**Background**

Floor contractors still strike most slabs by hand, with a straightedge and a crew standing in wet concrete. They want a laser-guided screeding robot that drives over the reinforcement and levels and compacts fresh concrete without a driver. Each contractor orders one machine and expects to repair it from single parts during the season. We expect to build 60 a year, all to order.

**Goals**

- Level a strip at least 2 m wide in one pass.
- Strike 100 to 200 mm above the surface it runs on, with cross falls up to 2 %.
- Keep the surface within 5 mm of the plane of the site's rotating laser, whose beam passes 1.9 m above that running surface.
- Work against 800 N of concrete drag, with 20 kg of concrete clinging to the tool.
- Travel between bays at 0.7 m/s or more.
- Work a 6 h pour without mains, at an electrical load of 1,700 W. The drives run on 48 V.
- Stop from a button on the machine and from a remote 100 m away.

**Constraints**

- Pass a 2.7 m wide opening, and work under a 3 m soffit.
- Weigh at most 450 kg, and hang from a single crane hook.
- Put no more than 100 kg on any one wheel, so that the mesh stays on its spacers.
- Survive alkaline slurry and grit, and a hose after every pour.
- Closing gaps within reach leave 25 mm for a finger (ISO 13854).
- Direct cost under €30,000 a machine.
- The maker has a general fabrication and machine shop. Nearby suppliers offer castings, forgings, mouldings, extrusions, heat treatment, plating, coating and electronics.

# The design

## What a pour asks

The head drags with 800 N. Energy is 1,700 W × 6 h = 10.2 kWh. The 100 kg wheel limit shapes the layout most, because the tool hangs at one end.

| Choice | Taken | Rejected | Why it loses |
|---|---|---|---|
| Support | four wheel stations, head carried behind | two wheels, with the head as third support | at 450 kg, two wheels may carry 200, so 250 kg would rest on fresh concrete |
| Turning | steered front axle | skid steering | drags tyres sideways over the mesh |
| Energy | generator, charger, one 48 V 60 Ah battery: 41 kg | batteries only | 10.2 / 2.88 kWh means four packs, 73 kg |
| Height control | ball screws | trapezoidal screws, about 30 % efficient | the same motor gives 471 N; each lift needs about 450 |
| Head beam | aluminium tube 120 × 60 × 4 | the same tube in steel | 17 kg more on the raise |

## Keeping each tyre under 100 kg

Adding up the units gives 142 + 29 + 93 + 26 + 37 + 8 + 64 = 399 kg, against a specified 350. I work with the higher figure. The centre of gravity lies 260 mm ahead of the rear axle on a 1,050 wheelbase, so the rear carries 790/1,050, or 300 kg. Concrete on the head and its drag add about 45. Twin rear wheels bring that to about 86 kg a tyre; single ones would carry 172.

The front axle rocks 8° each way. That takes up 880 × tan 8° = 124 mm between its wheels, so all four stations keep contact.

Tyres are 560 mm. The lowest drive plate stands 280 − 68 = 212 mm up, above a 200 mm pour.

## Pulling and steering

Each station has a 1.27 N m servo and a 100:1 reducer: 1.27 × 100 × 0.9 = 114 N m, within the reducer's 120. Four give 4 × 114 / 0.28 = 1,629 N. Drag needs 56 N m a station. At 30 rpm the machine travels at 0.88 m/s.

Two 6206 bearings sit 64 mm apart behind a double-lip seal. The main wheel's plane lies 2 mm from the outer bearing's middle. The twin is the hard case: all 1.7 kN on the outer tyre, 236 mm from the inner bearing, puts 6.3 kN on the outer one, against a static rating of about 11.

A 2,000 N actuator on a 95 mm arm gives at least 160 N m of steering. A wheel caught on a bar at the drive's peak asks 857 N × 0.08 m = 69.

At the full lock of 30° the tie rod turns the inner far wheel 35°. The axle beam ends 5 mm past the kingpins, which leaves about 21 mm to that wheel; ends 18 mm past them would leave 10. The kingpins' bosses come nearer: the wheel's inner face runs 42 mm from the kingpin's axis, which leaves 42 − 23 = 19 mm at any lock.

## Carrying the head level

Two 400 mm arms and a parallel link keep the head's attitude as it rises. One actuator raises; a second turns the link's rocker and sets pitch.

- **Raise:** 129 kg × 9.81 × 0.4 = 506 N m, plus the arms. Fully raised under drag it is 447 + 150 = 597, about 607 with the arms. On its 177 mm arm there the actuator gives 708.
- **Pitch:** drag at ground level asks 800 × 0.412 = 330 N m, against 640.

The arms join through a 50 × 8 tube of 42CrMo4, which ties them together in roll.

## Two lifts that follow the laser

Receivers stand on masts on the screed itself, so they read the blade's height, not the carrier's. Each commands the lift on its side, and unequal lifts set the cross fall. Full difference, 250 mm over 1,730, lengthens the span between rods by 18 mm. The far shoe therefore has slots with blocks that slide 30 mm.

A 1.25 N m hollow motor turns the nut of a 5 mm lead screw: 1.25 × 2π × 0.9 / 0.005 = 1,414 N. If one rod takes the full rated traction of 1,629 N, 440 mm below its guide, the 30 mm section sees 717 N m / 2,651 mm³ = 270 MPa. Quenched and tempered 42CrMo4 of this diameter yields at about 750.

## Shaking the plate, not the blades

The 2 kN vibrator runs at 50 Hz. Its plate and motor, about 23 kg, stand on four 40 N/mm rubbers: 13 Hz, which passes 1/((50/13)² − 1) = 7 % to the beam. The blades rise to 145 mm between the wheels to stiffen the beam. Its first bending mode is estimated at 61 Hz with concrete on it, still to be tested. So is compaction through a 200 mm pour.

## Making 60 a year

A moulded hood with, say, a €40,000 tool would add €222 a machine over three years. The cost aim therefore keeps the hood in folded sheet, and nothing else needs its own tool.

| Family | Material | Process | What it asks of the shape |
|---|---|---|---|
| Frame, axle, arms, carrier | S235; S355 for the rear drive plates and the steering plates | sawn tube, laser, weld, powder coat | flat plates, open weld access |
| Bosses, lever hubs, kingpins | S355 | turned, welded in | boring stock where bored after welding |
| Wheel shafts, hubs, lift spindles | C45 | turned | stepped diameters |
| Linkage pins | C45 | turned, hardened, ground, chromed | plain journals |
| Push rods, lift shaft | 42CrMo4 | ground, chromed | constant diameter |
| Lift columns | 6061 | turned, powder coat | round, with O-ring seats |
| Blades | 450 HB wear steel | laser | slotted, to reset for wear |
| Vibrating plate | 5052 | laser, fold, weld | closed box |
| Hood, cabinet | DC01 | laser, fold, powder coat | straight bends |

Tyres, motorcycle rims, servos, reducers, actuators, ball screws and electronics are bought, but for one interface board. All four stations use the same servo and reducer.

## Power, cables and stopping

The charger gives 1,350 W, so in 6 h it supplies 8.1 kWh and the battery 2.1 of its 2.9. Six drives on the floor pan each have a 25 A fuse.

Either stop button makes a safety relay open two contactors in series, the drives' torque-off inputs and the generator's run input. The wheel and lift brakes then fall in.

Front motor cables follow the axle and turn back in a loop beside the kingpin, where steering hardly moves them. Head cables pass through grommets on the frame and then follow the carrier. Each receiver's cable hangs in a slack loop for the lift's travel.

## Assembly and service

Weld and bore the frame, then fit axle, hubs, lift shaft and actuators. Shim packs take up weld scatter at the shaft and hitches. Lifts and screed are built on the bench. Electrics, wheels and hood follow.

The hood lifts off with no cable attached, and its notch leaves the fuel cap within reach. Eight nipples grease the head's joints. Blades, drives and tyres can be replaced singly, an inner rear tyre once its twin is off; a worn kingpin takes its knuckle with it. The crane eye stands over the centre of gravity and is reached through the hood's vent.

## Check

| Target | Verdict |
|---|---|
| Strip 2 m | met, 2.4 m |
| 100 to 200 mm, 2 % fall | met: the edge reaches 220 with arms level; 200 plus the fall asks 217 at the higher lift |
| Within 5 mm of the plane | to be tested; receivers resolve 2 mm, and play adds an estimated 1.5 at the finishing edge |
| Beam at 1.9 m | met across the strike range: the receivers' windows span 1.75 to 2.04 m at 100 mm, 1.85 to 2.14 at 200 |
| 800 N drag, 20 kg | met by the drives; grip of 0.20 on wet mesh to be tested |
| 0.7 m/s | met, 0.88 |
| 6 h at 1,700 W, 48 V | met on energy; refuelling interval to be tested |
| Stops, remote at 100 m | met; radio rated 200 m |
| Without a driver | not shown: the model has no sensor for its path or for people; both have to be worked out before release |
| 2.7 m opening | met, 2.43 m |
| 3 m soffit | met, 2.61 m with the head fully up; clearing the petrol exhaust there is still to be worked out |
| 450 kg, one hook | met by estimate, 399 kg, 49 over the specified 350; eye rated 700 |
| 100 kg a wheel | missed on bars: 86 estimated on an even bed, to be tested, but a twin that stands on a bar can take up to 2 × 86 = 172; before release the rear drives must rock between their twins to share it, with the pivot's room beside drum, gusset and lift shaft, its weight and its cost still to be worked out |
| 25 mm gaps | missed: 28 at the lifts, but 8 between lowered arm and drive plate, 6 in the far shoe's slots, which need covers, about 10 where the front wheels steer past the hood and 21 at the axle's ends, 19 between the kingpins' bosses and the wheels, under 10 where the axle and its motors rock past the guard bars, and none where the rocking axle meets its buffers; before release the steering needs less lock: 20° would leave about 28 at the hood and 26 at the axle's ends, but a stop that ends it there without closing on a finger itself is still to be worked out; the bosses need kingpins 6 mm further in, which would leave 25, with the fit of steering and hood still to be worked out; arms, guard bars and buffers need guards that fold as the gap closes, with their shape, fixing and room beside tyres and cables still to be worked out |
| Slurry and hosing | open: the bare aluminium, from the head's beam and masts to the floor pan and hub collars, needs a coating against alkali, and the generator, without an IP rating, baffles behind the hood's openings; both to be worked out, then tested |
| €30,000 | not costed, a priced parts list is due before release; served by folded sheet, shared drives and stock wheels |

The twin's overhang and the beam's mode near 50 Hz stay open. On a bar the twin bends the 30 mm wheel shaft to 1,700 × 172 / 2,651 = 110 MPa, whose fatigue at shoulder and keyway must be worked out. At 61 Hz the beam triples the shake it gets; too much ripple would need it stiffer. The changes due before release are not yet in the model: its rear drives don't rock, its steering still has the full lock, its kingpins still stand too near the wheels, and its arms, guard bars and buffers have no folding guards. The slots' covers, the aluminium's coating, the hood's baffles and the sensors for path and people are missing too.

design.py (build123d, millimetres) builds the pieces and their assembly, and ends with product, the parts list, where each made piece names the folder of its shop programs. Its other words: bodies: what moves as one, the first standing still; joins: how the copies of a body hold; joints: a tree, each at 0 in the pose drawn; stops: copies that meet at the end of a range; loops: pins that close a linkage; couples: gears, screws, belts and cables; rolls: how it runs on the floor; cables: drawn only; order: each copy with the way it comes from, and how far; show: about six seconds of the product at work; along: threaded on before the wire is fixed; carries: the load of its use; yearly: how many are made in a year; spec: the ratings, loads, sizes and flows of such a product; drives: what moves each axis; tools: tool points with their payload; unit: two parts of one bought reducer or screw. Part 1 of 6:

FILE: design.py
"""Laser-guided concrete screeding robot. x across, y from the control end to the head, z up; the origin lies under the rear axle."""

import math
from functools import cache

from build123d import *


def sin(angle):
    return math.sin(math.radians(angle))


def cos(angle):
    return math.cos(math.radians(angle))


def tan(angle):
    return math.tan(math.radians(angle))


def circle_of(pcd, count, first=0):
    return [(pcd / 2 * cos(first + k * 360 / count), pcd / 2 * sin(first + k * 360 / count)) for k in range(count)]


def corners_of(x, y):
    return [(-x, -y), (x, -y), (x, y), (-x, y)]


SIDES = (1, -1)  # near, far
PITCH = {3: 0.5, 4: 0.7, 5: 0.8, 6: 1, 8: 1.25, 10: 1.5, 12: 1.75, 16: 2}  # ISO 261 coarse
CLEAR = {3: 3.4, 4: 4.5, 5: 5.5, 6: 6.6, 8: 9, 10: 11, 12: 13.5}  # ISO 273 medium
CIRCLIP = {12: (11.5, 1, 3.3, 1.8), 20: (19, 1.2, 4, 2.6), 30: (28.6, 1.5, 5, 3.5)}  # DIN 471: groove, thickness, lug, back
EDGE = 0.5  # chamfer on turned corners
CHROME = 0.015  # hard chrome on each side of a journal
RUN, PIN_RUN = 0.05, 0.03 + 2 * CHROME  # running clearance, off the shaft, and how far a pin is ground under size before it is plated
GRINDING = 0.08  # stock on each side of a pin that is ground after hardening
TIGHT = 0.02  # interference of a bearing seat
BUSH_TIGHT, SEAL_TIGHT = 0.06, 0.7  # oversize of a bronze bush, and of a rubber seal in its seat and at its lip
SLIP = 0.02  # clearance of a keyed hub, off the shaft, and of a bearing's outer ring that slides in
BORING = 0.25  # stock on each side of a bore that is finished after welding
CLINCH = {4: (5.4, 7.9, 2), 5: (6.4, 8.7, 2), 6: (8.7, 11, 4)}  # self-clinching nuts: hole, body, height
RIVET_NUT, RIVET_SINK = {5: (7, 11, 5.5, 4.5), 6: (9, 11.2, 6.5, 3)}, 0.6  # hole, length as set, thread, thickest wall; depth of the countersink

# Wheels: 3.00-16 tyre on a 2.50 x 16 rim
WHEEL_R, WHEELBASE, WHEEL_X, TWIN_GAP = 280, 1050, 440, 170
BEAD_R, RIM_R, RIM_W, RIM_T = 203, 216, 70, 3
CARCASS_R, KNOB_H, KNOB, KNOB_ROWS = 41, 7, (15, 12), 48
DISC_D, DISC_T, TWIN_T, COVER_T, COVER_HOLE = 424, 3, 5, 1.5, 196
WASH_PORT, WASH_PORT_AT = 56, (0, 168)  # lets a hose into each wheel and the slurry out
VALVE_R, VALVE_ANGLE, VALVE_HOLE, WELL_R = 170, 22.5, 20, 190
WHEEL_BOLTS, TWIN_BOLTS = circle_of(168, 8), circle_of(100, 4)
DRUM_D, DRUM_WALL, DRUM_RING_T, DRUM_END_T, TWIN_TURN = 140, 3, 6, 12, -45
DRUM_L = TWIN_GAP - DISC_T - DRUM_RING_T - DRUM_END_T

# Wheel drives; z runs outward from the face of the plate that carries them. A turned outline is (start, [(diameter, up to z), ...]).
MOUNT_X, MOUNT_T, MOUNT_HOLE = 368, 10, 70.3
MOUNT_SCREWS = circle_of(96, 4, 45)
WHEEL_Z = WHEEL_X - MOUNT_X
HUB_FACE = WHEEL_Z + RIM_W / 2
HUB_FLANGE_D, HUB_FLANGE_T, HUB_BOSS_D, HUB_NECK_D, HUB_SEAT_D = 190, 8, 132, 52, 30
HUB_Z, COLLAR_Z, COLLAR_BORE_D, HUB_NUT_Z, COLLAR_END = 91, 113, 84, 137, 144
HUB_OUTSIDE = (HUB_Z, [(HUB_NECK_D, HUB_FACE - HUB_FLANGE_T), (HUB_FLANGE_D, HUB_FACE), (HUB_BOSS_D, COLLAR_Z), (COLLAR_BORE_D - 0.2, COLLAR_Z + 2), (HUB_NECK_D, HUB_NUT_Z)])
HUB_BORE = (HUB_Z, [(HUB_SEAT_D, HUB_NUT_Z)])
COLLAR_OUTSIDE, COLLAR_BORE = ((COLLAR_Z, [(d, COLLAR_END)]) for d in (HUB_BOSS_D, COLLAR_BORE_D))
CAP_END, CAP_SCREWS = 156, circle_of(96, 4, 45)
CAP_OUTSIDE = (COLLAR_END, [(122, CAP_END)])
CAP_BORE = (COLLAR_END, [(60, CAP_END - 3)])
WHEEL_BEARING, BEARING_Z, SEAL, SEAL_Z = (30, 62, 16), (-2, 62), (40, 62, 7), 80  # 6206 and DIN 3760
SPACER_Z, END_FLOAT = BEARING_Z[0] + WHEEL_BEARING[2], 0.2  # the spacer keeps the two bearings from being set against each other
SPACER_OUTSIDE, SPACER_BORE = ((SPACER_Z, [(d, BEARING_Z[1])]) for d in (38, WHEEL_BEARING[0] + 0.1))
HOUSING_FLANGE_T, HOUSING_END = 12, 88
HOUSING_OUTSIDE = (-5, [(70, 0), (120, HOUSING_FLANGE_T), (76, HOUSING_END)])
HOUSING_BORE = (-5, [(WHEEL_BEARING[1] + SLIP, SPACER_Z + END_FLOAT), (55, BEARING_Z[1]), (WHEEL_BEARING[1] + SLIP, HOUSING_END)])
STUB_END = 152
STUB_OUTSIDE = (-52, [(25 - SLIP, -6), (WHEEL_BEARING[0] + TIGHT / 2, BEARING_Z[1] + WHEEL_BEARING[2]), (SEAL[0], HUB_Z), (HUB_SEAT_D - SLIP, HUB_NUT_Z - 1), (20, STUB_END)])
STUB_RELIEF = (29.5, SPACER_Z + 2, BEARING_Z[1] - SPACER_Z - 4)  # between the bearing seats
STUB_GROOVES = [(CIRCLIP[30][0], BEARING_Z[0] - 1.6, 1.6), STUB_RELIEF, (17.7, HUB_NUT_Z - 1, 3)]  # diameter, from z, width
STUB_THREAD = (20, 1, HUB_NUT_Z + 2, STUB_END)  # diameter, pitch, from z, to z
HUB_NUT = (STUB_THREAD[0], 32, 9.6)
KEY, KEY_SEAT, KEY_RISE = (8, 7, 40), 4, 3.3  # DIN 6885 A
KEYWAYS = [(25, -29), (HUB_SEAT_D, 114)]  # shaft diameter, middle
REDUCER_END, SERVO_SCREWS = -125, circle_of(70, 4, 45)  # 60 mm servo flange
SERVO_L, SERVO_FLANGE_T, SERVO_PLUG, SERVO_KEY = 150, 10, 12, (18, 5)

# Frame
FRAME_X, FRAME_Z, SKIRT_T, SKIRT_TOP, SKIRT_END = 340, 375, 4, 460, 230
CREASE_Y, NOSE_Y, NOSE_Z, SKIRT_START = -690, -860, 425, -1000
SKIRT_LOBE = (50, 25, 13)  # under the lift shaft: half widths and depth
SKIRT_LIP, SKIRT_LIP_ANGLE = 30, 25  # the screw tabs lean in at the top and guide the hood down
TRAY_X, TRAY_Z, TRAY_FRONT, RAIL, RAIL_END = 190, 530, -1335, 30, -672
RAIL_X, RAIL_Z = TRAY_X - RAIL / 2, TRAY_Z - RAIL / 2
INNER_X, WALL = FRAME_X - SKIRT_T, 3
BULKHEAD_Y, BULKHEAD_T = CREASE_Y + 4, 4  # it braces the skirts at their crease
GROMMET, BIG_GROMMET = (25, 19), (40, 32)  # hole and bore
BULKHEAD_PORTS, BULKHEAD_HOLES, BULKHEAD_HOLE = [(x, 445) for x in (155, -100, -155)], [(x, 440) for x in (-255, 30, 255)], (100, 70)
LOOM_X, LOOM_AT, LOOM_LUG, LOOM_T = 305, ((-120, 470), (190, 415)), (22, 45, 31), 3  # half width, and reach to the side tube and the skirt
SIDE_TUBE, SIDE_TUBE_END = (30, 50), -100
SIDE_TUBE_X, SIDE_TUBE_Y = INNER_X - SIDE_TUBE[0] / 2, BULKHEAD_Y + BULKHEAD_T
CROSS_TUBE, CROSS_Y, ANCHOR_TUBE, ANCHOR_Y = 60, -140, 50, -465
GUSSET_T, GUSSET_Z, GUSSET = 6, 345, (150, 140)
SLING_LUG, SLING_HOLE, SLING_FRONT_Y, SLING_REAR_X = (50, 50), 24, -780, 110  # width, and drop to the hole; they hang under the frame
# A crane takes the machine by one eye over its centre of gravity, through a port in the vent
BAIL_Y, BAIL_TUBE, BAIL_ANGLE, BAIL_BLOCK = -260, (20, 40, 2.5), 50, (50, 44, 40)
LIFTING_EYE = (16, 27, 35, 63, 62)  # DIN 580: thread, its length, bore and outside of the ring, height
GUARD, GUARD_WALL, GUARD_Z, GUARD_POST_Y, GUARD_FOOT_Y, BRACE_ANGLE = 16, 1.5, 350, -995, -1145, 45
GUARD_BAR_T = 6  # the bar hangs under GUARD_Z, midway between the rocking beam and motor
GUARD_X = TRAY_X - GUARD / 2
FRONT_POST_X, FRONT_POST_L = 110, 100
STEP_X, STEP, STEP_TOP, STEP_T = -15, (170, 72, 43), 548, 3
SHELF, SHELF_T, SHELF_Y, SHELF_Z, SHELF_POST = (480, 270, 22), 3, -800, 600, 105
GENERATOR_BOLTS, EARTH_X, EARTH_DROP = corners_of(120, 80), 225, 14
FLOOR_T, FLOOR_END, FLOOR_SCREW_Y = 3, -175, (-650, -420, -210)
FLOOR_DRAIN, FLOOR_DRAINS = (60, 10), [(s * 200, -215) for s in SIDES]
FLOOR_PORTS = [(s * 70, -215) for s in SIDES]
DECK_T, DECK_Y, DECK_SCREW_Y = 3, (-1262, -945), (-1120, -970)
DECK_Z = TRAY_Z + DECK_T

# Pivots
BOSS_D, BOSS_BORE, BOSS_L, PIVOT_D = 46, 36, 80, 30
BOSS_HOLE = BOSS_D + 0.3
BUSH_L, BUSH_FLANGE = 25, (44, 3)
LUG_T, FORK_GAP, EYE_W = 8, 31, 30
FORK_W = FORK_GAP + 2 * LUG_T
ROD_PIN, LINK_PIN, PIN_HEAD, PIN_PLAY, PIN_TIP = 12, 20, 4, 0.5, 4
LINK_BUSH_D, TIE_BUSH_D = 23, 14
PIN_RELIEF = (0.4, 1.5)  # run-out for the grinding wheel under a pin's head: off the diameter, width
NIPPLE, NIPPLE_TAP = (6, 5.5, 7, 3), 9  # DIN 71412 A: thread, its length, hexagon, its height
GREASE_WAY, GREASE_PORT, GREASE_AT = 3, 4, 12  # along the pin, across it under the bush, and the port's place from a plain pin's end
KEEPER = (6, 40, 1.2)  # ISO 8752 spring pin, which keeps a plain pin from turning and walking: diameter, length, wall
SHIM = 3  # a pack of 0 to 6, made up on assembly, takes up the scatter of the weldments

# Front axle and steering
AXLE_Y, AXLE_Z, AXLE_TUBE, AXLE_HALF, KINGPIN_X = -WHEELBASE, 415, 60, 365, 360  # the beam ends just past the kingpins, for room to the steered wheels
HANGER_W, HANGER_GAP = 70, BOSS_L + 2 * BUSH_FLANGE[1] + 1
HANGER_OUT = HANGER_GAP / 2 + LUG_T
TRAY_TUBE_Y = (TRAY_FRONT + RAIL / 2, AXLE_Y - HANGER_OUT - RAIL / 2, AXLE_Y + HANGER_OUT + RAIL / 2)
KNUCKLE_Z, KNUCKLE_W, STEER_ARM, TIE_ARM = 358, 110, 95, (28, 130)
KNUCKLE_TOP = KNUCKLE_Z + MOUNT_T
KINGPIN_SEAT = AXLE_Z - BOSS_L / 2 - BUSH_FLANGE[1] - KNUCKLE_Z
KINGPIN_CLIP = KINGPIN_SEAT + BOSS_L + 2 * BUSH_FLANGE[1] + 0.2
KINGPIN_OUTSIDE = (0.5, [(24, MOUNT_T), (44, KINGPIN_SEAT), (PIVOT_D - RUN, KINGPIN_CLIP + 6)])
KINGPIN_GROOVES = [(CIRCLIP[30][0], KINGPIN_CLIP, 1.6)]
STEER_Z, STEER_ANCHOR_X, STEER_LUG_ROOT = 430, -45, (-135, -80)
STUD_SEAT = STEER_Z - EYE_W / 2 - KNUCKLE_Z
STUD_CLIP = STUD_SEAT + EYE_W + PIN_PLAY
STUD_OUTSIDE = (0.5, [(16, MOUNT_T), (25, STUD_SEAT), (ROD_PIN - RUN, STUD_CLIP + 5)])
STUD_GROOVES = [(CIRCLIP[12][0], STUD_CLIP, 1.1)]
TIE_X, TIE_Y, TIE_ROD = KINGPIN_X - TIE_ARM[0], AXLE_Y + TIE_ARM[1], (32, 10)
BUFFER, STEER_RANGE, ROCK_RANGE = (30, 28), 30, 8

# Raise and pitch linkage
SHAFT_Y, SHAFT_Z, ARM_L, ARM_T = -50, 412, 400, 10
LEVER, CRANK, LEVER_X, ANCHOR_Z, HITCH_Y = 180, 110, -135, 465, SHAFT_Y + ARM_L
SHAFT_D, SHAFT_WALL = 50, 8  # it ties the two arms together in roll
SHAFT_BOSS_D, SHAFT_BOSS_BORE, SHORT_BOSS_L, SHAFT_BUSH_L, SHAFT_FLANGE = 70, 55, 30, 27.5, (65, 2.5)
SHAFT_BOSS_HOLE, ROOT_R, TIP_R, ARM_ROOM = SHAFT_BOSS_D + 0.3, 44, 25, 8  # plates reach ROOT_R round the shaft; the drive plates keep ARM_ROOM from the lowered arms
STAY_X, SKIRT_BOSS_X = BOSS_L / 2 + 2 * SHAFT_FLANGE[1] + SHIM + PIN_PLAY + SHORT_BOSS_L / 2, FRAME_X + 1
ARM_HUB_X, ARM_HUB_L, LEVER_HUB_L = SKIRT_BOSS_X + SHAFT_FLANGE[1] + SHIM + PIN_PLAY, 40, 104
WELD_LAND = 3  # how far a hub or sleeve stands out of its plate
ARM_X = ARM_HUB_X + WELD_LAND
HUB_FLATS, FLAT_L, BOLT_IN = 66, 25, 13  # across the flats at a hub's end, their length, and the cross bolt's place from that end
SHAFT_HALF = ARM_HUB_X + ARM_HUB_L + 2
SHAFT_OUTSIDE, SHAFT_BORE = ((-SHAFT_HALF, [(d, SHAFT_HALF)]) for d in (SHAFT_D - RUN, SHAFT_D - 2 * SHAFT_WALL))
CROSS_BOLT, CROSS_WASHER = (12, 65), (10.5, 20, 2)  # shoulder and its length; ISO 7089
SHOULDER_SCREW = {12: (10, 16, 18, 9, 6)}  # ISO 7379: thread, its length, head, its height, key
LINK_TUBE, LINK_END = (EYE_W, 40), 22
RAISE_RANGE, PITCH_RANGE = (-9, 28), (-10, 10)
STROKES = {"steering": (355, 100), "raise": (345, 120), "pitch": (400, 65)}  # closed length and stroke: the end switches lie just past each range

# Carrier
LIFT_X, LIFT_Y, PAD_Z, PAD_T, PAD_START = 865, 465, 415, 12, 690
BEAM, BEAM_HALF = (80, 100), 800
BEAM_HOLE, BEAM_HOLE_Z, BEAM_HOLE_X = 45, 55, [401, *(535 + 67 * k for k in range(4))]
BEAM_FRONT, BEAM_TOP = LIFT_Y - BEAM[0] / 2, PAD_Z + BEAM[1]
UPRIGHT, UPRIGHT_Z, UPRIGHT_MITRE, UPRIGHT_HOLES, LASHING_HOLE = 60, (380, 645), 25, (540, 630), 14
HITCH_SLEEVE, HITCH_PIN_L, HITCH_KEEPER = (32, 80), 100, 92  # the keeper's place from the pin's outer end
HITCH_SLEEVE_X, HITCH_PIN_X = ARM_X - PIN_PLAY - SHIM, ARM_X + ARM_T / 2 + GREASE_AT  # their outer ends
UPRIGHT_X = HITCH_SLEEVE_X - WELD_LAND - UPRIGHT / 2
STUB_Z, JUNCTION_Y = 462, 85

# Lifts; z runs up from the pad
LIFT_RANGE, LIFT_ROD, LEAD = (-140, 110), 30, 5  # at the top, 28 is left for a finger between the rod's eye and the pad
HEAD_Z, LID_Z, HEAD_TOP, LID_TOP = 369, 461, 479, 490  # the drive housing runs from HEAD_Z to HEAD_TOP; the brake hangs from LID_Z
# The O-rings pass the screw holes untouched in a wider mouth, and a cone then leads them into their seats
SEAL_SEAT, SEAL_MOUTH, SEAL_CONE, SPIGOT_PLAY = 70, 71.5, 2.5, 0.1
COLUMN_D, COLUMN_BORE_D, COLUMN_Z, COLUMN_SEAT_Z, LID_SEAT_Z = 76, 68.2, (35, 395), (HEAD_Z - 2, HEAD_Z + 9), LID_Z + 5.5
COLUMN_OUTSIDE = (COLUMN_Z[0], [(COLUMN_D, COLUMN_Z[1])])
COLUMN_BORE = (COLUMN_Z[0], [(COLUMN_BORE_D, COLUMN_SEAT_Z[0]), (SEAL_SEAT, COLUMN_SEAT_Z[1]), (SEAL_MOUTH, COLUMN_Z[1], SEAL_CONE)])
FOOT_T, FOOT_D, FOOT_TOP, FOOT_FLATS, FOOT_SCREWS = 10, 86, 75, 90, circle_of(100, 4, 45)
WIPER, GUIDE_BUSH = (30, 38, 6), (30, 36, 20)
FOOT_OUTSIDE = (-11, [(50, 0), (116, FOOT_T), (FOOT_D, FOOT_TOP)])
FOOT_BORE = (-11, [(WIPER[1], -5), (GUIDE_BUSH[1], GUIDE_BUSH[2] - 5), (32, COLUMN_Z[0]), (COLUMN_D + 0.2, FOOT_TOP)])
NUT_Z, NUT_FLANGE_T, NUT_L, NUT_SCREWS = 346, 10, 50, circle_of(38, 4, 45)  # SFU1605
# A matched pair of 71908 stands back to back. The spacer between the inner rings is as long as the housing's shoulder, so the lock nut sets their preload
LIFT_BEARING, LIFT_SPACER, MOTOR_L, SPINDLE_NUT = (40, 62, 12), 7, 18, (30, 45, 10.7)
LIFT_BEARING_Z = (HEAD_Z + 1, HEAD_Z + 1 + LIFT_BEARING[2] + LIFT_SPACER)
LIFT_SPACER_Z = [z + LIFT_BEARING[2] for z in LIFT_BEARING_Z]
LIFT_SPACER_OUTSIDE, LIFT_SPACER_BORE = ((0, [(d, LIFT_SPACER)]) for d in (46, LIFT_BEARING[0] + RUN))
MOTOR_Z = LIFT_SPACER_Z[1] + LIFT_SPACER
ROTOR_TOP, CLAMP_RING = MOTOR_Z + MOTOR_L, (48, 3, SPINDLE_NUT[0] + 0.1)  # the ring carries the nut's face out to the rotor's
SPINDLE_NUT_Z = ROTOR_TOP + CLAMP_RING[1]
BRAKE_Z, BRAKE_PILOT, BRAKE_BORE, BRAKE_FLATS = LID_Z - 20, 36, 27, 24  # the disc floats on the spindle's flats
HEAD_D = 84
DRIVE_OUTSIDE = (HEAD_Z, [(SEAL_SEAT - SPIGOT_PLAY, COLUMN_SEAT_Z[1] + 1), (SEAL_MOUTH - SPIGOT_PLAY, COLUMN_Z[1], SEAL_CONE), (HEAD_D, HEAD_TOP)])
DRIVE_BORE = (HEAD_Z, [(LIFT_BEARING[1] - TIGHT, LIFT_SPACER_Z[0]), (56, LIFT_BEARING_Z[1]), (LIFT_BEARING[1] - TIGHT, LIFT_SPACER_Z[1]), (68, MOTOR_Z),
                       (SEAL_SEAT + 0.05, LID_SEAT_Z), (SEAL_MOUTH, HEAD_TOP, SEAL_CONE)])
COLUMN_SCREW_Z, COLUMN_SCREWS, LID_SCREW_Z, LID_SCREWS = LIFT_SPACER_Z[0] + LIFT_SPACER / 2, range(150, 450, 60), HEAD_TOP - 5.5, (60, 180, 300)  # the sixth column screw holds the stroke sensor
# Motor and brake leads leave by a hole in the housing's outboard side, and are plugged in a box that carries the socket and the column's breather
LEAD_Z, LEAD_HOLE, LEAD_FLAT, LEAD_SCREWS = 441, 14, (38.5, 52), corners_of(10, 10)  # the flat's distance from the axis, and its length
LEAD_BOX, LEAD_WALL, LEAD_LID_T, LEAD_LID_SCREWS = (45, 50, 28), 2.5, 3, [(s * 18, s * 20.5) for s in SIDES]
LEAD_GASKET, LEAD_SQUEEZE, LEAD_PLUGS = (32, 36, 1.5), 0.3, (24, 8, 16)
SOCKET_THREAD, SOCKET_L, BREATHER_THREAD = (16, 1.5, 8), 62, (12, 1.5, 6)  # thread, pitch, length
O_RING = (67.5, 1.5)
DRIVE_GROOVES, LID_GROOVES = ([(67.7, z, 2)] for z in (HEAD_Z + 2.5, LID_Z + 2.5))
DRIVE_SEAMS = [(HEAD_D - 2, LID_TOP - drop, 2) for drop in (40, 70)]
SPINDLE_TOP = LID_Z - 5
SPINDLE_THREAD = (SPINDLE_NUT[0], 1.5, ROTOR_TOP, BRAKE_Z - 0.5)
SPINDLE_OUTSIDE = (NUT_Z + NUT_FLANGE_T, [(50, LIFT_BEARING_Z[0]), (LIFT_BEARING[0] - 0.01, ROTOR_TOP - 3), (SPINDLE_NUT[0], SPINDLE_THREAD[3]), (BRAKE_BORE - 0.1, SPINDLE_TOP)])
SPINDLE_BORE = (NUT_Z + NUT_FLANGE_T, [(28.05, NUT_Z + NUT_L + 2), (18, SPINDLE_TOP)])
SPINDLE_GROOVES = [(27.7, ROTOR_TOP - 3, 3)]
TOP_TUBE, TOP_TUBE_Z = (30, 2), (LID_TOP - 15, 765)
BRAKE_SCREWS, BRAKE_SINK, LAMP_SCREWS = circle_of(54, 3), (6, 3), circle_of(54, 2, 90)  # all in blind holes, so that the lid is closed
LID_OUTSIDE = (LID_Z - 3, [(BRAKE_PILOT - RUN, LID_Z), (SEAL_SEAT - SPIGOT_PLAY, LID_SEAT_Z + 0.5), (SEAL_MOUTH - SPIGOT_PLAY, HEAD_TOP, SEAL_CONE), (HEAD_D, LID_TOP)])
LID_BORE = (LID_Z - 3, [(22, TOP_TUBE_Z[0]), (TOP_TUBE[0] + 0.05, LID_TOP)])
SLIDER_Z, SLIDER_TOP, SLIDER_T, SLIDER_VENT, SLIDER_VENTS = COLUMN_Z[0] - LIFT_RANGE[0], HEAD_Z - LIFT_RANGE[1], 53, 6, circle_of(42, 3, 90)
SCREW_Z, SCREW_L, SCREW_TAIL = SLIDER_Z + 47, 320, 20  # the ball screw's shoulder, its thread, and its M12 x 1 end
SLIDER_OUTSIDE = (SLIDER_Z, [(COLUMN_BORE_D - 2 * RUN, SLIDER_TOP)])
SLIDER_BORE = (SLIDER_Z, [(LIFT_ROD, SCREW_Z), (18, SLIDER_Z + SLIDER_T), (52, SLIDER_TOP)])  # its rim passes round the ball nut and stops on the drive housing
SLIDER_PIN, SLIDER_PIN_Z = (5, 60), SCREW_Z - 10  # it locks slider, rod and ball screw, whose end is drilled through the rod
SLIDER_MAGNET, SLIDER_MAGNET_Z = (10, 6), SLIDER_Z + 70
SENSOR, SENSOR_Z, SENSOR_ANGLE, SENSOR_SCREW_Z, SENSOR_EARS = 20, (85, 365), 90, 62, (5.5, 2)  # it reads the magnet through the column's wall
ROD_Z, ROD_SOCKET = -150, 26  # the rod leaves its eye at ROD_Z, and has its full diameter in eye and slider
ROD_OUTSIDE = (ROD_Z - ROD_SOCKET, [(LIFT_ROD - RUN, SCREW_Z)])
LAMP_ARM, LAMP_FLANGE, LAMP_STUD, LAMP_ANGLE, LAMP_BRACKET, LAMP_DRAIN = 58, 75, 55, 55, (90, 3), 8

# Screed
SCREED_HALF, SCREED_TUBE, SCREED_WALL, SCREED_TOP, GRADE_Z = 1200, (120, 60), 4, 195, 110
SCREED_Z, SCREED_T = SCREED_TOP - SCREED_TUBE[1] / 2, 4
SCREED_BACK = LIFT_Y + SCREED_TUBE[0] / 2 + SCREED_T
BLADE_BOLT_X, BLADE_SLOT = (150, 420, 720, 1020, 1155), 19
# Both blades rise between the wheels. That lifts the beam's first bending mode to 74 Hz, 61 with 20 kg of concrete on it, clear of the vibrator's 50
BLADE_CREST, FRONT_CREST_X, BACK_CREST_X = 145, (500, 630), (340, 430)  # height; where the crest ends, and where its slope does
SLEEVE, SLEEVE_HOLE, BEAM_WASHER = (16, 3.5), 16.1, (8.4, 24, 2)  # the sleeves bear the bolts' preload; ISO 7093
BEAM_PLUG = (4, 12, 1.6)  # head, shank and the oversize of its ribs
EYE_BLOCK, ROLL_Z, EYE_SLIT = (40, 60, 62), 225, 2
SHOE_BUSH, SHOE_BUSH_FLANGE, SHOE_FLOAT = (26, 9), (32, 3), (-6, 24)  # outside and length under the flange; how far the far pin slides outward
SHOE_INSIDE = EYE_BLOCK[2] / 2 + PIN_PLAY + SHOE_BUSH_FLANGE[1]
SHOE, SHOE_CHEEK, SHOE_TONGUE, SHOE_BOLT = (260, 2 * (SHOE_INSIDE + SCREED_T), 60), 190, 58, 112
BLOCK_D, BLOCK_FLANGE_D = 34, 38  # the far pin's slide blocks have flats as wide as the near pin's bushes
BLOCK_OUTSIDE = (-SHOE_BUSH_FLANGE[1], [(BLOCK_FLANGE_D, 0), (BLOCK_D, SHOE_BUSH[1])])
BLOCK_BORE = (-SHOE_BUSH_FLANGE[1], [(LINK_PIN, SHOE_BUSH[1])])
SLOT_ENDS = [-(x + s * 11) for x, s in zip(SHOE_FLOAT[::-1], SIDES)]  # the centres of the slot's round ends lie half a flat further out
ROLL_PIN_L = 2 * (SHOE_INSIDE + 2.5 + GREASE_AT)
END_T, END_BEND, END_PLATE_X, END_BOLT_X, END_BOLT_Y = 6, 10, 1065, (1090, 1178), 35
MAST_X, MAST_Y, MAST, MAST_TOP = 1140, 495, (28, 3), 2300
MAST_POST, CLAMP, CLAMP_BACK, CLAMP_Z, CLAMP_SCREW, PINCH_Y, SLIT = (70, 200, 10), (50, 60, 20), 23, (40, 170), 16, 26, 4
CLAMP_BORE, RECEIVER_Z = MAST[0] + RUN, 1720
# The vibrating plate is a closed box. Its two bridges stand on four soft rubber mounts, which two brackets carry from the beam; it bounces on them at 13 Hz.
# Shims on the mounts set the hanging plate's sole level with the blades
MOUNT, MOUNT_STUD, MOUNT_NUT, MOUNT_SHIM, MOUNT_AT_X, MOUNT_Y = (30, 40), 23, 8, (9, 30, 2), 450, (604, 744)
PLATE_GAP, PLATE_W, PLATE_LIP, PLATE_BEND, PLATE_TOP, PLATE_COVER_T = 40, 220, 55, 5, 53, 3
PLATE_Y, PLATE_INSIDE, COVER_Z = SCREED_BACK + PLATE_GAP, PLATE_W - 2 * SCREED_T, GRADE_Z + PLATE_TOP
UPSTAND_MID, UPSTAND_END, UPSTAND_FLAT, RIB_X, RIB = 180, 55, 350, 520, (180, 80)
WEB_X, WEB_TAB, WEB_TABS = (65, SCREED_HALF - 8), 50, (56, 156)  # under the saddle's legs and at the ends; their tabs are welded in slots of the cover
MOUNT_BRACKET, MOUNT_PLAY = (20, 30), 6  # section, and the room round it for the plate to shake
BRACKET_WASHER = (8.4, 16, 1.6)  # ISO 7089
MOUNT_Z = COVER_Z + MOUNT_PLAY + MOUNT_BRACKET[1]
BRIDGE_W, BRIDGE_TOP = 90, MOUNT_Z + MOUNT[1] + MOUNT_SHIM[2] + SCREED_T
SADDLE, VIBRATOR_Y, VIBRATOR_H, VIBRATOR_BOLTS = (136, 36, 6), PLATE_Y + 106, 62, corners_of(45, 64)  # width, height, thickness
SADDLE_TOP, NUT_BAR = COVER_Z + SADDLE[1], (16, 160, 10)

# Hood
HOOD_T, HOOD_SEAM, HOOD_RELIEF, HOOD_Z, SHOULDER_Z, HOOD_TOP, HOOD_INSET = 1.2, 0.05, 3, 450, 920, 1005, 72
HOOD_GAP, HOOD_PAD = 3, (7, 20)  # on each side of the skirts; a rubber pad fills it at each screw
HOOD_X, HOOD_FRONT, SHOULDER_Y, HOOD_TAIL, SLOPE, TAPER = FRAME_X + HOOD_GAP + HOOD_T, -930, -500, 250, 35, 20
WINDOW_Y, WINDOW_Z = -856, (613, 835)
CHIN = ((-765, 460), (-835, 530), (HOOD_FRONT, 578))  # it clears the front tyre at full lock with the axle on its buffer
RIDGE_Y = SHOULDER_Y + (HOOD_TOP - SHOULDER_Z) * tan(SLOPE / 2)
HOOD_SCREWS = [(-662, 500), (-662, 525), (-245, 475)]
REST_Y, REST, REST_NOTCH = (-590, 60), (25, 3, 27.4), (28, 40, 7)  # the hood stands in these notches with its screws out: the angles' leg, wall and length; foot, mouth, depth
FILLER, FUEL_NOTCH = (-20, -75), (130, 65)  # the generator's filler cap; width of the notch over it and reach past its middle
LINK_NOTCH = (100, 40)  # in the tail, over the pitch link: width, and depth up the slope
VENT, VENT_AT, VENT_SLOT, VENT_SLOTS, VENT_SCREWS = (420, 450), 245, (16, 175), (11, 32, 195), corners_of(198, 213)
VENT_PORT, VENT_WEB = (96, 160), 20  # over the lifting eye
# The stop button stands on a post of the frame, and the hood lifts off over it
STOP_Y, STOP_HOLE, STOP_PORT, STOP_POST, STOP_PLATE = -620, 22.3, 60, (25, 2), (80, 3)
STOP_Z, STOP_POST_Y = HOOD_TOP - 6, SHELF_Y + (SHELF[1] + STOP_POST[0]) / 2

# Enclosures and electrics
BOX_T, LID_FLANGE, LID_SCREW, LID_PLAY = 2, 22, 15, 0.3
GASKET = (6, 3)  # foam, squeezed to the sheet's thickness
STAND_X, STAND_T, STAND_Y, STAND_W, STAND_FOOT, STAND_KNEE, STAND_TOP, CONSOLE_TILT = 125, 5, -1092, 250, 38, 846, 125, 16
STAND_SCREWS = [(146, STAND_Y + y) for y in (-105, -55, 45)]
CABINET, CABINET_Z, CABINET_SCREWS = (255, 245, 100), 717, corners_of(108, 103)
GLAND_X, GLAND_Z, GLAND_HOLE = (-90, -35, 20, 75), (28, 64), 20.5  # M20 glands
CONSOLE, CONSOLE_Y, CONSOLE_UP, CONSOLE_SCREWS = (180, 160, 130), -1074, 86, [(x, y) for x in (-65, 65) for y in (-55, 25)]
PANEL, PANEL_CUTOUT, PANEL_AT, PANEL_SCREWS = (152, 116, 8), (126, 96), (2, -9), corners_of(70, 50)
LID_BUTTONS, SIDE_BUTTON, BUTTON_HOLE = [(-62, 64), (-40, 64)], (45, 95), 12.2
CASE, CASE_AT, BATTERY_SCREWS = (300, 397, 116), (-65, -1135), [(x, y) for x in (-130, 30) for y in (-1222, -1166)]
CASE_VENTS, CASE_PORT = (7, 36, (10, 120), 110), (0, 166)
ISOLATOR, ISOLATOR_AT, ISOLATOR_BODY = (60, 60, 12), (166, 51), (46, 40)  # on the case's far wall
FAN_UP, FAN_HOLE, FAN_SCREWS = 30, 236, circle_of(300, 4, 45)
BOARD, BOARD_AT, BOARD_SCREWS, STANDOFF_L, STANDOFF_HOLE = (120, 90, 1.6), (-45, -25), corners_of(55, 40), 10, 4.2
TERMINAL_X, TERMINAL_Y = {"fan": -38, "vibrator": -19, "lamps": 0, "contactor": 19, "supply": 38}, -39
EAR, EAR_T = 8, 3  # bought boxes have a screw hole at each end
SERVO_DRIVE, SERVO_DRIVE_AT = (115, 45, 105), [(x, -568) for x in (250, 150, 50, -50, -150, -250)]
CONTACTOR, CONTACTOR_AT = (60, 55, 70), [(x, -330) for x in (135, 200)]
FUSE, FUSE_AT = (90, 40, 40), (70, -330)
DRIVE_FUSES, DRIVE_FUSES_AT = (150, 56, 45), (272, -330)
BRANCH_FUSES, BRANCH_FUSES_AT = (70, 40, 40), (-65, -345)
CONVERTER, CONVERTER_AT = (150, 90, 55), (-250, -330)
CHARGER, CHARGER_AT = (190, 90, 290), (-45, -1050)
CONTROLLER, CONTROLLER_AT = (150, 65, 55), (0, 68)
SAFETY_RELAY, SAFETY_RELAY_AT = (45, 70, 70), (70, -25)
CONTROL_FUSES, CONTROL_FUSES_AT = (60, 28, 40), (108, 48)  # upright beside the controller
RADIO, RADIO_AT = (75, 60, 85), (15, -1172)
JUNCTION = (55, 40, 70)
INCLINOMETER = (60, 45, 35)  # on the screed's beam, below all the pivots and guides
PENDANT, PENDANT_AT, PENDANT_TURN = (110, 80, 28), (-1235, 695), 40
MAGNET, MAGNET_AT = (20, 5), (42, -22)  # keeps the pendant from jumping off its studs
PENDANT_STUDS, STUD_HOLE, STUD_NECK, STUD_HEAD, KEYHOLE_DROP = [(-116, 18), (-116, -30)], 5.4, (3, 2), (5, 2), 12  # on the door


# Features that many pieces share

X, Y, Z = Vector(1, 0, 0), Vector(0, 1, 0), Vector(0, 0, 1)
ON = (Align.CENTER, Align.CENTER, Align.MIN)
UNDER = (Align.CENTER, Align.CENTER, Align.MAX)


def at(x, y, z, up=Z, along=None):
    """A place with its z axis along up, and its x axis along along."""
    along = along or (Y if abs(up.X) > 0.9 else X)
    return Location(Plane((x, y, z), x_dir=along, z_dir=up))


def radial(angle, r, z):
    """A place on a round wall, with its z axis pointing outward."""
    return at(r * cos(angle), r * sin(angle), z, Vector(cos(angle), sin(angle), 0), Z)


def contour(shape, inside=False):
    """The (radius, z) corners of a stepped diameter, with every outer edge chamfered; a step's third size is the length of a cone that leads to it."""
    z, steps = shape
    way, points = -1 if inside else 1, []
    for k, (d, end, *cone) in enumerate(steps):
        r = d / 2
        z += sum(cone)
        before = k == 0 or not cone and way * (d - steps[k - 1][0]) > 3 * EDGE
        after = k == len(steps) - 1 or way * (d - steps[k + 1][0]) > 3 * EDGE
        points += [(r - way * EDGE, z), (r, z + EDGE)] if before else [(r, z)]
        points += [(r, end - EDGE), (r - way * EDGE, end)] if after else [(r, end)]
        z = end
    return points


def half_section(outside, bore=None, grooves=()):
    """The sketch that a turned piece is revolved from."""
    with BuildSketch(Plane.XZ) as section:
        points = contour(outside)
        Polygon((0, points[0][1]), *points, (0, points[-1][1]), align=None)
        if bore:
            hollow = contour(bore, inside=True)
            if hollow[-1][1] < points[-1][1]:
                hollow[-2:] = [(hollow[-2][0], hollow[-1][1])]
            Polygon((0, hollow[0][1]), *hollow, (0, hollow[-1][1]), align=None, mode=Mode.SUBTRACT)
        for d, z, width in grooves:
            with Locations((d / 2, z)):
                Rectangle(10, width, align=Align.MIN, mode=Mode.SUBTRACT)
    return section.sketch


def holes(places, d, depth):
    """Holes that go down from each place."""
    with Locations(*places):
        Cylinder(d / 2, depth, align=UNDER, mode=Mode.SUBTRACT)


def wall_holes(places, d, wall):
    """Holes through a flat or round wall under each place."""
    holes([place * Pos(0, 0, 1) for place in places], d, wall + 2.5)


def rivet_holes(places, d, wall=WALL):
    """Countersunk holes for rivet nuts in a tube's wall."""
    hole = RIVET_NUT[d][0]
    wall_holes(places, hole, wall)
    with Locations(*places):
        Cone(hole / 2, hole / 2 + RIVET_SINK, RIVET_SINK, align=UNDER, mode=Mode.SUBTRACT)


def blind_taps(places, d, depth, pitch=None):
    """Blind threads that go down from each place, with the core drilled two pitches deeper."""
    pitch = pitch or PITCH[d]
    core, drilled = d - pitch, depth + 2 * pitch
    holes(places, d, depth)
    holes(places, core, drilled)
    with Locations(*[place * Pos(0, 0, -drilled) for place in places]):
        Cone(0, core / 2, core / 2 / tan(59), align=UNDER, mode=Mode.SUBTRACT)


def flats(across, z0, z1):
    """Two flats on a round piece, facing along x."""
    with Locations(*[(s * across, 0, z0) for s in SIDES]):
        Box(across, across, z1 - z0, align=ON, mode=Mode.SUBTRACT)


def cross_hole(z, d, across):
    """A hole along x, right through a round piece."""
    holes([at(across / 2, 0, z, X)], d, across)


def circles(points, d):
    """Cuts round holes out of the sketch."""
    with Locations(*points):
        Circle(d / 2, mode=Mode.SUBTRACT)


def rounded(*corners):
    """A convex outline drawn taut round (x, y, radius) corners, listed anticlockwise."""
    corners = [(Vector(x, y), r) for x, y, r in corners]
    normals = []
    for (a, ra), (b, rb) in zip(corners, corners[1:] + corners[:1]):
        normals.append((b - a).normalized().rotate(Axis.Z, -math.degrees(math.acos((ra - rb) / (b - a).length))))
    edges = []
    for k, (a, r) in enumerate(corners):
        b, rb = corners[(k + 1) % len(corners)]
        if r:
            edges.append(Edge.make_tangent_arc(a + normals[k - 1] * r, Z.cross(normals[k - 1]), a + normals[k] * r))
        edges.append(Edge.make_line(a + normals[k] * r, b + normals[k] * rb))
    return Face(Wire(edges))


def box_section(w, h, wall):
    """EN 10219 hollow section."""
    with BuildSketch() as section:
        RectangleRounded(w, h, 1.5 * wall)
        RectangleRounded(w - 2 * wall, h - 2 * wall, 0.5 * wall, mode=Mode.SUBTRACT)
    return section.sketch


def ring(bore, outside, z=0):
    with BuildSketch(Plane.XY.offset(z)) as section:
        Circle(outside / 2)
        if bore:
            Circle(bore / 2, mode=Mode.SUBTRACT)
    return section.sketch


def mitre(z, angle, keep):
    """Saws a tube off at z, leaning by angle along x; keep is the side that stays."""
    split(bisect_by=Plane((0, 0, z), z_dir=(-sin(angle), 0, cos(angle))), keep=keep)


def folded(facets, bends, t, inside, radius=None, seam=0.3, relief=0):
    """Sheet metal under the named outside facets, joined by bends; any other edge that two facets share is an open corner seam.
    Where two bends meet, the corners are cut back by relief."""
    radius = radius or t
    facets = {name: [Vector(p) for p in points] for name, points in facets.items()}
    normal = {}
    for name, points in facets.items():
        n = sum((a.cross(b) for a, b in zip(points, points[1:] + points[:1])), Vector()).normalized()
        if n.dot(points[0] - Vector(inside)) < 0:
            n, facets[name] = -n, points[::-1]
        normal[name] = n
    solids, rims = [], {}

    def on(name, point):
        return any((point - corner).length < 0.01 for corner in facets[name])

    for name in dict.fromkeys(name for bend in bends for name in bend):
        points, n, lines = facets[name], normal[name], []
        for a, b in zip(points, points[1:] + points[:1]):
            way, setback = (b - a).normalized(), 0
            other = next((o for o in facets if o != name and on(o, a) and on(o, b)), None)
            if other is not None:
                angle = math.degrees(math.atan2(n.cross(normal[other]).dot(way), n.dot(normal[other])))
                bent = (name, other) in bends or (other, name) in bends
                setback = (radius + t * (angle > 0)) * tan(abs(angle) / 2) if bent else t * tan(abs(angle) / 2) + seam / 2
                if bent:
                    rims[name, other] = len(lines), angle
            lines.append((a + n.cross(way) * setback, way))
        trimmed = [p + u * ((q - p).cross(v).dot(n) / u.cross(v).dot(n)) for (p, u), (q, v) in zip(lines[-1:] + lines, lines)]
        back = [relief * (sum(on(a, p) and on(b, p) for a, b in bends) > 1) for p in points]
        rims[name] = [(trimmed[k - 1] + way * back[k - 1], trimmed[k] - way * back[k]) for k, (_, way) in enumerate(lines, 1 - len(lines))]
        outline = [p for k, (a, b) in enumerate(rims[name]) for p in ((a, b) if back[k] else (b,))]
        solids.append(Solid.extrude(Face(Wire.make_polygon(outline)), -n * t))
    for name, other in bends:
        (k, angle), j, n = rims[name, other], rims[other, name][0], normal[name]
        a, b = rims[name][k]
        way = (b - a).normalized()
        end, start = ((p - a).dot(way) for p in rims[other][j])
        a, b = a + way * max(start, 0), a + way * min(end, (b - a).length)
        axis = Axis(a - n * (radius + t), way) if angle > 0 else Axis(a + n * radius, -way)
        solids.append(Solid.revolve(Face(Wire.make_polygon([a, b, b - n * t, a - n * t])), abs(angle), axis))
    return solids


def strip(profile, x0, x1, t, inside, radius=None):
    """A folded strip from x0 to x1 whose outside follows the (y, z) profile."""
    facets = {k: [(x0, *a), (x1, *a), (x1, *b), (x0, *b)] for k, (a, b) in enumerate(zip(profile, profile[1:]))}
    return folded(facets, [(k, k + 1) for k in range(len(facets) - 1)], t, (0, *inside), radius)


def tray(length, width, depth, t, walls=(0, 1, 2, 3)):
    """A base on z = 0 with walls folded up at -y, +x, +y and -x."""
    base = corners_of(length / 2, width / 2)
    facets = {"base": [(*p, 0) for p in base]}
    for k in walls:
        a, b = base[k], base[(k + 1) % 4]
        facets[k] = [(*a, 0), (*b, 0), (*b, depth), (*a, depth)]
    return folded(facets, [("base", k) for k in walls], t, (0, 0, depth / 2))


def ears(unit, x=0, y=0, turn=0):
    """Where the two screws of a bought box lie."""
    reach = unit[0] / 2 + EAR
    return [(x + s * reach * cos(turn), y + s * reach * sin(turn)) for s in SIDES]


# Frame


def notch_outline():
    """The seat of a hood rest, from the skirt's upper edge."""
    foot, mouth, depth = REST_NOTCH
    return [(mouth / 2, 0), (foot / 2, -depth), (-foot / 2, -depth), (-mouth / 2, 0)]


@cache
def make_skirt_near():
    nose_x = TRAY_X + SKIRT_T
    y, z = HOOD_SCREWS[2]
    tab = [(y + 30, SKIRT_TOP), (y + 15, z + 15), (y - 15, z + 15), (y - 30, SKIRT_TOP)]
    front_tab = [(-625, SKIRT_TOP), (-645, 540), (-678, 540), (-678, SKIRT_TOP)]
    front_notch, rear_notch = ([(y + dy, SKIRT_TOP + dz) for dy, dz in notch_outline()] for y in REST_Y)
    wide, narrow, depth = SKIRT_LOBE
    lobe = [(FRAME_X, SHAFT_Y + y, FRAME_Z - z) for y, z in ((-wide, 0), (-narrow, depth), (narrow, depth), (wide, 0))]
    top = [(SKIRT_END, HOOD_Z - 4), (140, HOOD_Z - 4), (130, SKIRT_TOP), *rear_notch, *tab, *front_notch, *front_tab]
    crease = [(FRAME_X, CREASE_Y, SKIRT_TOP), (FRAME_X, CREASE_Y, FRAME_Z)]
    nose = [(nose_x, NOSE_Y, NOSE_Z), (nose_x, NOSE_Y, TRAY_Z)]
    facets = {
        "side": [(FRAME_X, SKIRT_END, FRAME_Z), *[(FRAME_X, y, z) for y, z in top], *crease, *lobe],
        "taper": [*crease, *nose],
        "nose": [*nose, (nose_x, SKIRT_START, TRAY_Z), (nose_x, SKIRT_START, NOSE_Z + 20)],
    }
    lean = Vector(-sin(SKIRT_LIP_ANGLE), 0, cos(SKIRT_LIP_ANGLE)) * SKIRT_LIP
    for name, outline in (("front lip", front_tab), ("rear lip", tab)):
        a, b = (Vector(FRAME_X, *point) for point in outline[1:3])
        facets[name] = [a, b, b + lean, a + lean]
    with BuildPart() as skirt:
        add(folded(facets, [("side", "taper"), ("taper", "nose"), ("side", "front lip"), ("side", "rear lip")], SKIRT_T, (0, -500, 450)))
        holes([at(FRAME_X, SHAFT_Y, SHAFT_Z, X)], SHAFT_BOSS_HOLE, SKIRT_T)
        holes([at(FRAME_X, y, z, X) for y, z in HOOD_SCREWS], CLINCH[6][0], SKIRT_T)
    return skirt.part


def make_skirt_far():
    with BuildPart() as skirt:
        add(mirror(make_skirt_near(), Plane.YZ, mode=Mode.PRIVATE))
    return skirt.part


def make_bulkhead():
    with BuildPart() as bulkhead:
        with BuildSketch():
            Polygon((-INNER_X, FRAME_Z), (INNER_X, FRAME_Z), (INNER_X, TRAY_Z - RAIL), (-INNER_X, TRAY_Z - RAIL), align=None)
            with Locations(*BULKHEAD_HOLES):
                RectangleRounded(*BULKHEAD_HOLE, 20, mode=Mode.SUBTRACT)
            circles(BULKHEAD_PORTS, BIG_GROMMET[0])
        extrude(amount=BULKHEAD_T)
    return bulkhead.part


def make_loom_lug(reach):
    """Its foot lies reach below the hole."""
    half = LOOM_LUG[0]
    with BuildPart() as lug:
        with BuildSketch():
            add(rounded((0, 0, half), (-half, -reach, 0), (half, -reach, 0)))
            circles([(0, 0)], GROMMET[0])
        extrude(amount=LOOM_T)
    return lug.part


def make_tube_lug():
    return make_loom_lug(LOOM_LUG[1])


def make_skirt_lug():
    return make_loom_lug(LOOM_LUG[2])


def make_sling_lug():
    """It takes a lashing strap's hook or a tow rope's 1 t shackle; its foot lies on y = 0."""
    width, height = SLING_LUG
    with BuildPart() as lug:
        with BuildSketch():
            add(rounded((0, height, width / 2), (-width / 2, 0, 0), (width / 2, 0, 0)))
            circles([(0, height)], SLING_HOLE)
        extrude(amount=LUG_T / 2, both=True)
    return lug.part


def make_box_tube(w, h, length, wall=WALL):
    with BuildPart() as tube:
        extrude(box_section(w, h, wall), length)
    return tube.part


def make_side_tube():
    with BuildPart() as tube:
        extrude(box_section(*SIDE_TUBE, WALL), SIDE_TUBE_END - SIDE_TUBE_Y)
        rivet_holes([at(0, SIDE_TUBE[1] / 2, y - SIDE_TUBE_Y, Y) for y in FLOOR_SCREW_Y], 6)
    return tube.part


BAIL_L, BAIL_FOOT_Z = (SIDE_TUBE_X - BAIL_BLOCK[0] / 2) / cos(BAIL_ANGLE), FRAME_Z + SIDE_TUBE[1]
BAIL_TOP, BAIL_MITRES = BAIL_FOOT_Z + BAIL_L * sin(BAIL_ANGLE) + BAIL_BLOCK[2] / 2, (BAIL_ANGLE - 90, BAIL_ANGLE)

def make_bail_leg():
    """It stands on a side tube and leans against the block."""
    with BuildPart() as leg:
        extrude(box_section(*BAIL_TUBE), BAIL_L + BAIL_TUBE[0], both=True)
        mitre(0, BAIL_MITRES[0], Keep.TOP)
        mitre(BAIL_L, BAIL_MITRES[1], Keep.BOTTOM)
    return leg.part


def make_bail_block():
    with BuildPart() as block:
        Box(*BAIL_BLOCK, align=UNDER)
        holes([Pos()], LIFTING_EYE[0], BAIL_BLOCK[2])
    return block.part


def make_stop_post():
    side, wall = STOP_POST
    return make_box_tube(side, side, STOP_Z - STOP_PLATE[1] - SHELF_Z + SHELF[2], wall)


def make_stop_plate():
    """It lies under the hood's port, as the yellow ground of the button."""
    d, t = STOP_PLATE
    half, front = STOP_POST[0] / 2, STOP_POST_Y - STOP_Y - STOP_POST[0] / 2 + 1
    with BuildPart() as plate:
        with BuildSketch():
            add(rounded((0, 0, d / 2), (-half, front, 3), (half, front, 3)))
            circles([(0, 0)], STOP_HOLE)
        extrude(amount=t)
    return plate.part


def make_cross_tube():
    return make_box_tube(CROSS_TUBE, CROSS_TUBE, 2 * (MOUNT_X - MOUNT_T))


def make_anchor_tube():
    return make_box_tube(ANCHOR_TUBE, ANCHOR_TUBE, 2 * (INNER_X - SIDE_TUBE[0]))


def make_tray_rail():
    with BuildPart() as rail:
        extrude(box_section(RAIL, RAIL, WALL), RAIL_END - TRAY_FRONT)
        rivet_holes([at(0, -RAIL / 2, y - TRAY_FRONT, -Y) for y in DECK_SCREW_Y] + [at(0, RAIL / 2, AXLE_Y - TRAY_FRONT, Y)], 6)
    return rail.part


def make_tray_tube():
    return make_box_tube(RAIL, RAIL, 2 * (TRAY_X - RAIL))


def make_shelf_post():
    return make_box_tube(RAIL, RAIL, SHELF_Z - SHELF_T - TRAY_Z)


def make_guard_post():
    return make_box_tube(GUARD, GUARD, TRAY_Z - RAIL - GUARD_Z, GUARD_WALL)


def make_guard_bar():
    with BuildPart() as bar:
        Box(GUARD, GUARD_BAR_T, GUARD_POST_Y - GUARD_FOOT_Y + GUARD / 2 + GUARD, align=ON)
    return bar.part


def make_front_post():
    return make_box_tube(GUARD, GUARD, FRONT_POST_L, GUARD_WALL)


BRACE_L = (TRAY_Z - RAIL - GUARD_Z) / cos(BRACE_ANGLE)


def make_guard_brace():
    with BuildPart() as brace:
        extrude(box_section(GUARD, GUARD, GUARD_WALL), BRACE_L + GUARD, both=True)
        mitre(0, BRACE_ANGLE, Keep.TOP)
        mitre(BRACE_L, BRACE_ANGLE, Keep.BOTTOM)
    return brace.part


def make_step():
    width, depth, height = STEP
    with BuildPart() as step:
        add(strip([(depth, 0), (0, 0), (0, -height)], -width / 2, width / 2, STEP_T, (depth, -height)))
    return step.part


def make_shelf():
    with BuildPart() as shelf:
        add(tray(*SHELF, SHELF_T, walls=(0, 2)))
        holes([at(x, y, SHELF_T) for x, y in GENERATOR_BOLTS], CLEAR[8], SHELF_T)
        holes([at(EARTH_X, SHELF[1] / 2, EARTH_DROP, Y)], CLEAR[6], SHELF_T)  # earth stud, masked from the powder
    return shelf.part


def make_hanger():
    top = TRAY_Z - 4 - AXLE_Z
    with BuildPart() as hanger:
        with BuildSketch():
            add(rounded((0, 0, HANGER_W / 2), (HANGER_W / 2, top, 0), (-HANGER_W / 2, top, 0)))
            circles([(0, 0)], PIVOT_D)
        extrude(amount=LUG_T)
    return hanger.part


def make_drive_plate():
    front, back = CROSS_Y - CROSS_TUBE / 2, CROSS_Y + CROSS_TUBE / 2
    top = FRAME_Z - WHEEL_R
    with BuildPart() as plate:
        with BuildSketch():
            add(rounded((0, 0, 68), (58, 60, 10), (back, top, 8), (front, top, 8), (front, top - CROSS_TUBE, 8)))
            with Locations((SHAFT_Y, SHAFT_Z - WHEEL_R)):
                add(rounded((0, 0, ROOT_R + ARM_ROOM), (ARM_L * cos(RAISE_RANGE[0]), ARM_L * sin(RAISE_RANGE[0]), TIP_R + ARM_ROOM)), mode=Mode.SUBTRACT)
            circles([(0, 0)], MOUNT_HOLE)
            circles(MOUNT_SCREWS, CLEAR[8])
        extrude(amount=MOUNT_T)
    return plate.part


def make_drive_gusset():
    across, along = GUSSET
    with BuildPart() as gusset:
        with BuildSketch():
            Polygon((0, 0), (0, along), (-20, along), (-across, 20), (-across, 0), align=None)
        extrude(amount=GUSSET_T)
    return gusset.part


def make_shaft_stay():
    back, top = CROSS_Y + CROSS_TUBE / 2 - SHAFT_Y, FRAME_Z - SHAFT_Z
    with BuildPart() as stay:
        with BuildSketch():
            add(rounded((0, 0, ROOT_R + 4), (back - 52, top + 15, 0), (back - 52, top - 52, 0), (back + 15, top - 52, 0)))
            with Locations((back, top)):
                Rectangle(CROSS_TUBE, CROSS_TUBE, align=Align.MAX, mode=Mode.SUBTRACT)
            circles([(0, 0)], SHAFT_BOSS_HOLE)
        extrude(amount=LUG_T)
    return stay.part


def make_anchor_lug():
    foot = FRAME_Z + ANCHOR_TUBE - ANCHOR_Z
    with BuildPart() as lug:
        with BuildSketch():
            add(rounded((0, 0, 16), (-20, foot, 0), (20, foot, 0)))
            circles([(0, 0)], ROD_PIN)
        extrude(amount=LUG_T)
    return lug.part


def sleeve(d, length, bore):
    return (0, [(d, length)]), (0, [(bore, length)])


def make_sleeve(d, length, bore):
    with BuildPart() as boss:
        revolve(half_section(*sleeve(d, length, bore)), Axis.Z)
    return boss.part


def make_boss():
    return make_sleeve(BOSS_D, BOSS_L, BOSS_BORE)


def make_short_boss():
    return make_sleeve(SHAFT_BOSS_D, SHORT_BOSS_L, SHAFT_BOSS_BORE)


FLOOR_UNITS = [*[(SERVO_DRIVE, p) for p in SERVO_DRIVE_AT], *[(CONTACTOR, p) for p in CONTACTOR_AT],
               (FUSE, FUSE_AT), (DRIVE_FUSES, DRIVE_FUSES_AT), (BRANCH_FUSES, BRANCH_FUSES_AT), (CONVERTER, CONVERTER_AT)]
FLOOR_TAPS = [p for unit, middle in FLOOR_UNITS for p in ears(unit, *middle, 90)]
FLOOR_SCREWS = [(s * SIDE_TUBE_X, y) for s in SIDES for y in FLOOR_SCREW_Y]
DECK_SCREWS = [(s * RAIL_X, y) for s in SIDES for y in DECK_SCREW_Y]


def make_floor_pan():
    with BuildPart() as pan:
        with BuildSketch():
            with Locations((0, (SIDE_TUBE_Y + FLOOR_END) / 2)):
                RectangleRounded(2 * INNER_X, FLOOR_END - SIDE_TUBE_Y, 6)
            circles(FLOOR_SCREWS, CLEAR[6])
            circles(FLOOR_TAPS, CLINCH[5][0])
            circles(FLOOR_PORTS, GROMMET[0])
            with Locations(*FLOOR_DRAINS):
                SlotOverall(*FLOOR_DRAIN, mode=Mode.SUBTRACT)
        extrude(amount=FLOOR_T)
    return pan.part
